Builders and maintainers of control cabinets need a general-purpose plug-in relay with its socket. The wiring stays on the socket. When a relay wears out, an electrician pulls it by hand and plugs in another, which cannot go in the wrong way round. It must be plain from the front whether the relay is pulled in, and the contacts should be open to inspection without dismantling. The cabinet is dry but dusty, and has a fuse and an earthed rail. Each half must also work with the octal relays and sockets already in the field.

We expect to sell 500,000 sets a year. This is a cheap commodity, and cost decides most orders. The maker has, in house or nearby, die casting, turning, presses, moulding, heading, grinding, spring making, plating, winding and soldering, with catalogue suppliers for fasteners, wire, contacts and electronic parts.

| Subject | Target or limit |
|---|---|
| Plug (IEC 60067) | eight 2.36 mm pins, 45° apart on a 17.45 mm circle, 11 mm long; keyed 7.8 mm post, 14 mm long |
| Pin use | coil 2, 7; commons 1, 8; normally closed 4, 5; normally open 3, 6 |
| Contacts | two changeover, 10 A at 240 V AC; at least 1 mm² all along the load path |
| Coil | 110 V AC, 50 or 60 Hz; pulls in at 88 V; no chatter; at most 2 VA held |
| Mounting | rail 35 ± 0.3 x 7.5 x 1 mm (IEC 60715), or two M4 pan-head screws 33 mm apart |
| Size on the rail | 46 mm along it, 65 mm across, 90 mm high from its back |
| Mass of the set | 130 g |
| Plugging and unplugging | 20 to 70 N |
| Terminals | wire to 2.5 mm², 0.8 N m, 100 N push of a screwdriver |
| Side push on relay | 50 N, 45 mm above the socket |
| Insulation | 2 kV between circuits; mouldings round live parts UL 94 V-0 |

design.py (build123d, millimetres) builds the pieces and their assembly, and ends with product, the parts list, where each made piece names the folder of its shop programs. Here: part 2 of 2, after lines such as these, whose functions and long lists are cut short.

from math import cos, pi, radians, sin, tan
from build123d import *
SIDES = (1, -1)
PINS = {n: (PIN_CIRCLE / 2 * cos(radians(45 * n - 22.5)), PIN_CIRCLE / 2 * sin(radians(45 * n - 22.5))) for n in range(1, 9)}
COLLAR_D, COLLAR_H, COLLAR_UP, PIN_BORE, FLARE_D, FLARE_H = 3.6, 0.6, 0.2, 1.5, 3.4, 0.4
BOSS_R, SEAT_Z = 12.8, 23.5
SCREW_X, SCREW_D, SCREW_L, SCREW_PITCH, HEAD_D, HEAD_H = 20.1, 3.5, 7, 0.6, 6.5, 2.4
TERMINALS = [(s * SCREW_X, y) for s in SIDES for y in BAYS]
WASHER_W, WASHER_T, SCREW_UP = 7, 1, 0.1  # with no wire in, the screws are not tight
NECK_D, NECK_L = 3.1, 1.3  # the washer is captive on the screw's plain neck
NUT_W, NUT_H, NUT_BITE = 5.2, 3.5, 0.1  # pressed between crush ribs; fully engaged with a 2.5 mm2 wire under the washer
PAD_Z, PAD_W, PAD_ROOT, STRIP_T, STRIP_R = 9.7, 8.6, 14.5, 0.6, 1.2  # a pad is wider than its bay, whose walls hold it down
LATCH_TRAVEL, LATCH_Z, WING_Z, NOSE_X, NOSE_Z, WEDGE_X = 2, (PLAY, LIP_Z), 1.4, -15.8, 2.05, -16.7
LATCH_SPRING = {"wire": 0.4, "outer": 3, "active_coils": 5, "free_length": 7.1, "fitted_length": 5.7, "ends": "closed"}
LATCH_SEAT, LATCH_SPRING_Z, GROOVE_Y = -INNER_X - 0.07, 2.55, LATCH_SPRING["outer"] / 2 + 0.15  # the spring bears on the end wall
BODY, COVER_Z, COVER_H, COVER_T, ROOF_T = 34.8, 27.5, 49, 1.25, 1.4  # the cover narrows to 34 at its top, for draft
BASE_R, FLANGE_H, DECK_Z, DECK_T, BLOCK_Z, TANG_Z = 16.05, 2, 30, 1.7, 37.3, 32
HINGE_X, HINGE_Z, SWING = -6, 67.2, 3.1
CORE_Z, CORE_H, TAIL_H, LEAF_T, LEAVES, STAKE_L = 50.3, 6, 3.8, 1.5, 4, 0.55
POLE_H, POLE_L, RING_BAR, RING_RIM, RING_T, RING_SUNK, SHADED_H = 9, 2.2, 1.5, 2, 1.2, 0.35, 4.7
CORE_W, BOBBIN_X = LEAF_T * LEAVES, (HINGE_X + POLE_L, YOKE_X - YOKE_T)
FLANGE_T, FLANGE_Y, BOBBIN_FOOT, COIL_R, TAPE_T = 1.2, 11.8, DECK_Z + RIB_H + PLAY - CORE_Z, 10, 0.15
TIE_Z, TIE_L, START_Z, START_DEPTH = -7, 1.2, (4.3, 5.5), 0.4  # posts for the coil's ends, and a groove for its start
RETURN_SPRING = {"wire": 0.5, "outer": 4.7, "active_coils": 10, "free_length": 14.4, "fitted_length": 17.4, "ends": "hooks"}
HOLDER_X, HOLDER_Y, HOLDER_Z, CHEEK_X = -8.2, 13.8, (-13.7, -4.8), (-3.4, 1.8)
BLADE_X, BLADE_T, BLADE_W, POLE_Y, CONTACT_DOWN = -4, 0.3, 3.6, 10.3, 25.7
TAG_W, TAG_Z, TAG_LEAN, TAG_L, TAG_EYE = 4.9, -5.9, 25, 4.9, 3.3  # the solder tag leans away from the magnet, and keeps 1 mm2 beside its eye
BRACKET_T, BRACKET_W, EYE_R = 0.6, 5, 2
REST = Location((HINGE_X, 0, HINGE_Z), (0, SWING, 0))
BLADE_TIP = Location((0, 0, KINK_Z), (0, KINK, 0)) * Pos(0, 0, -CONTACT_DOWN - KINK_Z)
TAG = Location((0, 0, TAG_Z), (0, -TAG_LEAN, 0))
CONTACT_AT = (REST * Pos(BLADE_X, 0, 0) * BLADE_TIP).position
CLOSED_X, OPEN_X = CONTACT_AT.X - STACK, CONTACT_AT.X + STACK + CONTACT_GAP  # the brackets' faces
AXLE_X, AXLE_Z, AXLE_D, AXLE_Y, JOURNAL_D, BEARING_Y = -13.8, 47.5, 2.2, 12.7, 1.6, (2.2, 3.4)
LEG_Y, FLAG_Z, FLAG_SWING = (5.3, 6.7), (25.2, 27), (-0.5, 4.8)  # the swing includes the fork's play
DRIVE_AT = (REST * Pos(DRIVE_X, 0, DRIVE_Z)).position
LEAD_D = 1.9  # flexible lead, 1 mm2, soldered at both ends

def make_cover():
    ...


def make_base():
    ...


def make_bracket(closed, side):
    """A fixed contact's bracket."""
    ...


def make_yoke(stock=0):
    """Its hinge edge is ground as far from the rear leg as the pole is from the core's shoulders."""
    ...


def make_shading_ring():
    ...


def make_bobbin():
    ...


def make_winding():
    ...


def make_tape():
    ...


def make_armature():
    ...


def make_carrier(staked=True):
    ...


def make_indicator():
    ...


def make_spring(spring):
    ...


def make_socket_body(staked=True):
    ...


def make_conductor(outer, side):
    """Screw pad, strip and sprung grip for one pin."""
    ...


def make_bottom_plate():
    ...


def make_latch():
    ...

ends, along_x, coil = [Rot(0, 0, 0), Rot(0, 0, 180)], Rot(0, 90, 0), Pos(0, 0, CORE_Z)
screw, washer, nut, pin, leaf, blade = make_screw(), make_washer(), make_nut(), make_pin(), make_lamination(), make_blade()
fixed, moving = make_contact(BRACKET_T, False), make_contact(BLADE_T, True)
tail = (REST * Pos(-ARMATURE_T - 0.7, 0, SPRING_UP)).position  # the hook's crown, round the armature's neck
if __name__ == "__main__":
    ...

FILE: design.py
    assembly = Compound(children=[
        Location() * make_socket_body(),  # Socket body-1
        *[end * make_conductor(False, 1) for end in ends],  # Inner conductor left
        *[end * make_conductor(False, -1) for end in ends],  # Inner conductor right
        *[end * make_conductor(True, 1) for end in ends],  # Outer conductor left
        *[end * make_conductor(True, -1) for end in ends],  # Outer conductor right
        Location() * make_bottom_plate(),  # Bottom plate-1
        Location() * make_latch(),  # Rail latch-1
        Pos(LATCH_SEAT, 0, LATCH_SPRING_Z) * along_x * make_spring(LATCH_SPRING),  # Latch spring-1
        *[Pos(*at, PAD_Z - NUT_H) * nut for at in TERMINALS],  # Terminal nut
        *[Pos(*at, PAD_Z + STRIP_T) * washer for at in TERMINALS],  # Clamp washer
        *[Pos(*at, PAD_Z + STRIP_T + WASHER_T + SCREW_UP) * screw for at in TERMINALS],  # Terminal screw
        Location() * make_base(),  # Base-1
        *[Pos(*at, SEAT_Z) * pin for at in PINS.values()],  # Pin
        Location() * make_bracket(False, 1),  # Make bracket left-1
        Location() * make_bracket(False, -1),  # Make bracket right-1
        Location() * make_bracket(True, 1),  # Break bracket left-1
        Location() * make_bracket(True, -1),  # Break bracket right-1
        *[Location((x, s * POLE_Y, CONTACT_AT.Z), (0, turn, 0)) * fixed for x, turn in ((OPEN_X, -90), (CLOSED_X, 90)) for s in SIDES],  # Fixed contact
        Location() * make_yoke(),  # Yoke-1
        *[Location((0, CORE_W / 2 - n * LEAF_T, CORE_Z), (90, 0, 0)) * leaf for n in range(LEAVES)],  # Core lamination
        Pos(HINGE_X + RING_SUNK, 0, CORE_Z + (SHADED_H - POLE_H) / 2) * Plane.YZ.location * make_shading_ring(),  # Shading ring-1
        coil * make_bobbin(),  # Bobbin-1
        coil * make_winding(),  # Coil winding-1
        coil * make_tape(),  # Coil tape-1
        REST * make_armature(),  # Armature-1
        REST * make_carrier(),  # Blade carrier-1
        *[REST * Pos(BLADE_X, s * POLE_Y, 0) * blade for s in SIDES],  # Contact blade
        *[REST * Pos(BLADE_X, s * POLE_Y, 0) * BLADE_TIP * Pos(BLADE_T / 2, 0, 0) * along_x * moving for s in SIDES],  # Moving contact
        Pos(tail) * along_x * Rot(0, 0, 90) * make_spring(RETURN_SPRING),  # Return spring-1
        Pos(AXLE_X, 0, AXLE_Z) * make_indicator(),  # Indicator-1
        Pos(0, 0, COVER_Z) * make_cover(),  # Cover-1
    ])

    def made(name, material, finish, **more):
        return {name: {"folder": name.lower().replace(" ", "_"), "material": material, "finish": finish, **more}}

    def copies(name, count, first=1):
        return [f"{name}-{n}" for n in range(first, first + count)]

    def put(names, way, travel):
        return {"put": [names] if isinstance(names, str) else names, "from": way, "travel": travel}

    def lead(s):
        """The flexible lead from a blade's tail, under the horn and down to its common pin."""
        eye = (REST * Pos(BLADE_X, s * POLE_Y, 0) * TAG * Pos(0, 0, TAG_EYE + 1)).position
        return {"d": LEAD_D, "finish": "black rubber", "through": [
            ["armature", list(eye), [0.1, 0.1 * s, 1]], ["armature", [HINGE_X - 2, s * 11.7, HINGE_Z + 3.75], [1, 0.1 * s, 0.1]], ["relay", [-1, s * 12.7, 70.8], [1, 0.1 * s, -0.2]],
            ["relay", [7.6, s * 13.3, 64], [0.5, 0, -1]], ["relay", [9.2, s * 13.3, 52], [0, 0, -1]], ["relay", [8.1, s * 12.4, 38], [-0.1, -0.4 * s, -1]],
            ["relay", [8.1, s * 6.5, 34.6], [0, -s, -0.1]], ["relay", [*PINS[1 if s > 0 else 8], DECK_Z + BRACKET_T + FLARE_H], [0, -0.2 * s, -1]]]}

    def coil_end(s):
        """An end of the winding, twisted into a skein, tied off on its post and soldered into its pin."""
        return {"d": 0.25, "finish": "copper", "through": [
            ["relay", [-2, s * (COIL_R - TAPE_T), CORE_Z], [0, 0.2 * s, -1]], ["relay", [-2.5, s * (FLANGE_Y + TIE_L / 2), CORE_Z + TIE_Z], [0.1, 0, -1]],
            ["relay", [*PINS[2 if s > 0 else 7], DECK_Z + BRACKET_T], [0.3, -0.2 * s, -1]]]}

    UP, DOWN, FRONT, REAR = [0, 0, 1], [0, 0, -1], [-1, 0, 0], [1, 0, 0]
    PBT, BLACK, IRON = "PBT-GF30 V0", "#15181d plastic", "steel DC01"
    SEMS, LIFT = "terminal screw M3.5x7, class 8.8, cross recess and slot, with captive square washer", 50
    screw_out = SCREW_L - WASHER_T - STRIP_T  # lift at which a screw leaves its nut
    conductors = {1: "Inner conductor left-1", 2: "Outer conductor left-1", 3: "Outer conductor right-2", 4: "Inner conductor right-2",
                  5: "Inner conductor left-2", 6: "Outer conductor left-2", 7: "Outer conductor right-1", 8: "Inner conductor right-1"}
    brackets = {3: "Make bracket left-1", 6: "Make bracket right-1", 4: "Break bracket left-1", 5: "Break bracket right-1"}
    leaves, contacts = copies("Core lamination", LEAVES), copies("Fixed contact", 4)
    product = {
        "name": "Octal plug-in relay with rail socket",
        "yearly": 500000,

        "pieces": {
            **made("Socket body", PBT, BLACK, set=True), **made("Bottom plate", PBT, BLACK), **made("Rail latch", "acetal (POM)", BLACK),
            **made("Inner conductor left", "phosphor bronze", "tin", flexible=True), **made("Inner conductor right", "phosphor bronze", "tin", flexible=True),
            **made("Outer conductor left", "phosphor bronze", "tin", flexible=True), **made("Outer conductor right", "phosphor bronze", "tin", flexible=True),
            **made("Latch spring", "stainless spring steel 301", "stainless spring steel 301"),
            **made("Terminal nut", "cold-heading steel C10C", "zinc steel", threads=[{"male": False, "d": SCREW_D, "pitch": SCREW_PITCH, "from": [0, 0, 0], "to": [0, 0, NUT_H]}]),
            "Terminal screw": {"bought": SEMS, "material": "steel", "finish": "copper", "grams": 0.9,
                               "threads": [{"male": True, "d": SCREW_D, "pitch": SCREW_PITCH, "from": [0, 0, -NECK_L], "to": [0, 0, -SCREW_L]}]},
            "Clamp washer": {"bought": SEMS, "material": "steel", "finish": "copper", "grams": 0.3},
            **made("Base", PBT, BLACK), **made("Pin", "brass C260", "nickel", set=True),
            **made("Make bracket left", "copper", "copper"), **made("Make bracket right", "copper", "copper"),
            **made("Break bracket left", "copper", "copper"), **made("Break bracket right", "copper", "copper"),
            "Fixed contact": {"bought": "silver contact rivet 4 x 1, shank 2 x 2, 10 A", "material": "silver-nickel on copper", "finish": "silver", "grams": 0.16, "set": True},
            "Moving contact": {"bought": "double-faced silver contact rivet 4 x 1, 10 A", "material": "silver-nickel on copper", "finish": "silver", "grams": 0.22, "set": True},
            **made("Yoke", IRON, "nickel"), **made("Core lamination", IRON, "steel", set=True), **made("Shading ring", "copper", "copper"),
            **made("Bobbin", PBT, BLACK),
            "Coil winding": {"bought": "enamelled copper wire 0.071, class F, 9000 turns: coil 110 V AC 2 VA", "material": "copper", "finish": "copper", "grams": 15},
            "Coil tape": {"bought": "polyester coil tape", "material": "PET", "finish": "#d9b8b0 plastic", "grams": 0.2},
            **made("Armature", IRON, "nickel"), **made("Blade carrier", PBT, BLACK, set=True), **made("Contact blade", "phosphor bronze", "phosphor bronze", flexible=True),
            **made("Return spring", "stainless spring steel 301", "stainless spring steel 301"), **made("Indicator", "PA6 V0", "#f0601e plastic"), **made("Cover", "PC V0", "clear"),
        },
        "bodies": {
            "socket": ["Socket body-1"],
            "latch": ["Rail latch-1"],
            "relay": ["Base-1", "Cover-1", "Yoke-1", "Shading ring-1", "Bobbin-1", "Coil winding-1", "Coil tape-1", *copies("Pin", 8), *brackets.values(), *contacts, *leaves],
            "armature": ["Armature-1", "Blade carrier-1", *copies("Contact blade", 2), *copies("Moving contact", 2)],
            "indicator": ["Indicator-1"],
            **{f"screw {n}": [f"Terminal screw-{n}"] for n in PINS}, **{f"washer {n}": [f"Clamp washer-{n}"] for n in PINS},
        },
        "joins": [
            ["Socket body-1", "Bottom plate-1", "stake"], ["Rail latch-1", "Socket body-1", "snap"], *[[f"Terminal nut-{n}", "Bottom plate-1", "press"] for n in PINS],
            ["Cover-1", "Base-1", "snap"], ["Yoke-1", "Base-1", "press"],
            *[[f"Pin-{n}", brackets.get(n, "Base-1"), "stake"] for n in PINS], *[[f"Pin-{n}", bracket, "solder"] for n, bracket in brackets.items()],
            *[[contact, bracket, "stake"] for contact, bracket in zip(contacts, brackets.values())],
            *[[name, other, "stake"] for name in leaves for other in ("Yoke-1", "Shading ring-1")],
            ["Coil winding-1", "Bobbin-1", "linked"], ["Coil tape-1", "Coil winding-1", "glue"], ["Blade carrier-1", "Armature-1", "stake"],
            *[["Blade carrier-1", f"Contact blade-{n}", "overmould"] for n in (1, 2)], *[[f"Moving contact-{n}", f"Contact blade-{n}", "stake"] for n in (1, 2)],
        ],
        "joints": [
            # all eight grips hold alike, and the relay is free once its post is out, 14 up
            {"name": "plug", "type": "slide", "on": "socket", "moves": "relay", "at": [0, 0, SEAT_Z], "axis": UP, "range": [0, LIFT], "comes_out": True, "holds_by": [conductors[1], "Pin-1"]},
            {"name": "latch", "type": "slide", "on": "socket", "moves": "latch", "at": [-SCREW_X, 0, WING_Z], "axis": FRONT, "range": [0, LATCH_TRAVEL]},
            {"name": "pull in", "type": "hinge", "on": "relay", "moves": "armature", "at": [HINGE_X, 0, HINGE_Z], "axis": [0, -1, 0], "range": [0, SWING]},
            {"name": "flag", "type": "hinge", "on": "relay", "moves": "indicator", "at": [AXLE_X, 0, AXLE_Z], "axis": [0, 1, 0], "range": list(FLAG_SWING)},
            *[{"name": f"terminal {n}", "type": "screw", "on": "socket", "moves": f"screw {n}", "at": [*at, PAD_Z], "axis": UP, "pitch": SCREW_PITCH,
               "range": [round(360 * (lift - SCREW_UP) / SCREW_PITCH) for lift in (0, screw_out)], "comes_out": True} for n, at in enumerate(TERMINALS, 1)],
            *[{"name": f"clamp {n}", "type": "slide", "on": "socket", "moves": f"washer {n}", "at": [*at, PAD_Z], "axis": UP, "range": [0, screw_out], "comes_out": True} for n, at in enumerate(TERMINALS, 1)],
        ],
        "loops": [{"between": ["armature", "indicator"], "type": "slot", "at": list(DRIVE_AT), "axis": [0, 1, 0], "along": [sin(radians(SWING)), 0, cos(radians(SWING))]}],
        "limbs": [{"name": f"blade {n}", "of": f"Contact blade-{n}", "box": [[-1, -3, -CONTACT_DOWN - 3], [1, 3, HOLDER_Z[0] - 0.1]],
                   "at": list((REST * Pos(BLADE_X, s * POLE_Y, HOLDER_Z[0] - 0.1)).position), "axis": [0, 1, 0], "range": [0, 3], "with": [f"Moving contact-{n}"]} for n, s in zip((1, 2), SIDES)],
        "followers": [{"joint": f"blade {n}", "between": [f"Moving contact-{n}", f"Fixed contact-{n}"], "toward": -1} for n in (1, 2)]
        + [{"joint": f"clamp {n}", "between": [f"Clamp washer-{n}", f"Terminal screw-{n}"], "pushed": True} for n in PINS],
        "stops": [
            # the armature closes flat on the ground pole; the yoke's plating, at the hinge and at the core, is the residual gap of about 0.06
            {"joint": "pull in", "at": 0, "between": ["Moving contact-1", "Fixed contact-3"]}, {"joint": "pull in", "at": SWING, "between": ["Armature-1", "Core lamination-2"]},
            {"joint": "plug", "at": 0, "between": ["Base-1", "Socket body-1"]}, *[{"joint": "latch", "at": at, "between": ["Rail latch-1", "Socket body-1"]} for at in (0, LATCH_TRAVEL)],
        ],
        "springs": [
            {"copy": "Return spring-1", "from": ["armature", list(tail)], "to": ["relay", [tail.X + RETURN_SPRING["fitted_length"], 0, tail.Z]]},
            {"copy": "Latch spring-1", "from": ["socket", [LATCH_SEAT, 0, LATCH_SPRING_Z]], "to": ["latch", [LATCH_SEAT + LATCH_SPRING["fitted_length"], 0, LATCH_SPRING_Z]]},
        ],
        # volts and watts are the coil's; the contacts switch 10 A at 240 V AC. It is an open part for a cabinet, which has the fuse and the earthed rail
        "spec": {"volts": 110, "watts": 1.2, "size": [None, 41, 77], "grams": 115, "mates": [["Socket body-1", "holes 33"]],
                 # the terminals also take 0.8 N m, whose clamping force closes between screw and nut
                 "loads": [{"on": "Terminal screw-1", "newtons": 100, "way": DOWN},
                           {"on": "Cover-1", "newtons": 50, "way": REAR, "at": [-BODY / 2, 0, HINGE_Z]}]},
        "cables": [wire(s) for wire in (lead, coil_end) for s in SIDES],
        "order": [
            {"put": ["Socket body-1"]}, put(list(conductors.values()), DOWN, 25),
            # the body lies upside down until its pegs are staked
            {"group": "bottom", "steps": [{"put": ["Bottom plate-1"]}, put(copies("Terminal nut", 8), UP, 5)]}, put("@bottom", DOWN, 12),
            {"group": "latch", "steps": [{"put": ["Rail latch-1"]}, put("Latch spring-1", UP, 4)]}, {"put": ["@latch"], "path": [[8, 0, 0], [0, 0, -8]]},
            *[put([f"Terminal screw-{n}", f"Clamp washer-{n}"], UP, 15) for n in PINS],
            {"group": "relay", "steps": [
                {"put": ["Base-1"]},
                *[step for contact, (n, bracket) in zip(contacts, brackets.items()) for step in (
                    {"group": f"contact {n}", "steps": [{"put": [bracket]}, put(contact, FRONT if n in (3, 6) else REAR, 5)]}, put(f"@contact {n}", UP, 22))],
                put(copies("Pin", 8), DOWN, 25),
                {"group": "magnet", "steps": [
                    {"put": ["Yoke-1"]},
                    {"group": "coil", "steps": [{"put": ["Bobbin-1"]}, {"put": ["Coil winding-1"], "in_place": "wound"}, {"put": ["Coil tape-1"], "in_place": "wound"}]},
                    put("@coil", FRONT, 25),
                    # the leaves are stacked first, and the ring is staked on all four at once
                    {"group": "core", "steps": [{"put": ["Shading ring-1"]}, *[put(name, REAR, 5) for name in leaves]]},
                    put("@core", FRONT, 26),
                    # the carrier is moulded round the two blades, not slid on
                    {"group": "armature", "steps": [{"put": copies("Contact blade", 2)}, put("Blade carrier-1", UP, 25), put(copies("Moving contact", 2), REAR, 5), put("Armature-1", REAR, 6)]},
                    put("@armature", FRONT, 12), put("Return spring-1", UP, 8)]},
                put("@magnet", UP, 25), {"put": ["Indicator-1"], "path": [[0, 0, 2.6], [-10, 0, 0]]}, put("Cover-1", UP, 50)]},
            put("@relay", UP, 18),
        ],
        "show": [{"move": {"pull in": SWING}, "seconds": 0.5}, {"move": {"pull in": 0}, "seconds": 0.5}, {"move": {"pull in": SWING}, "seconds": 0.5}, {"move": {"pull in": 0}, "seconds": 0.5},
                 {"move": {"plug": 20}, "seconds": 1.5}, {"move": {"plug": 0}, "seconds": 1.5}, {"move": {"pull in": SWING}, "seconds": 0.5}, {"move": {"pull in": 0}, "seconds": 0.5}],
    }
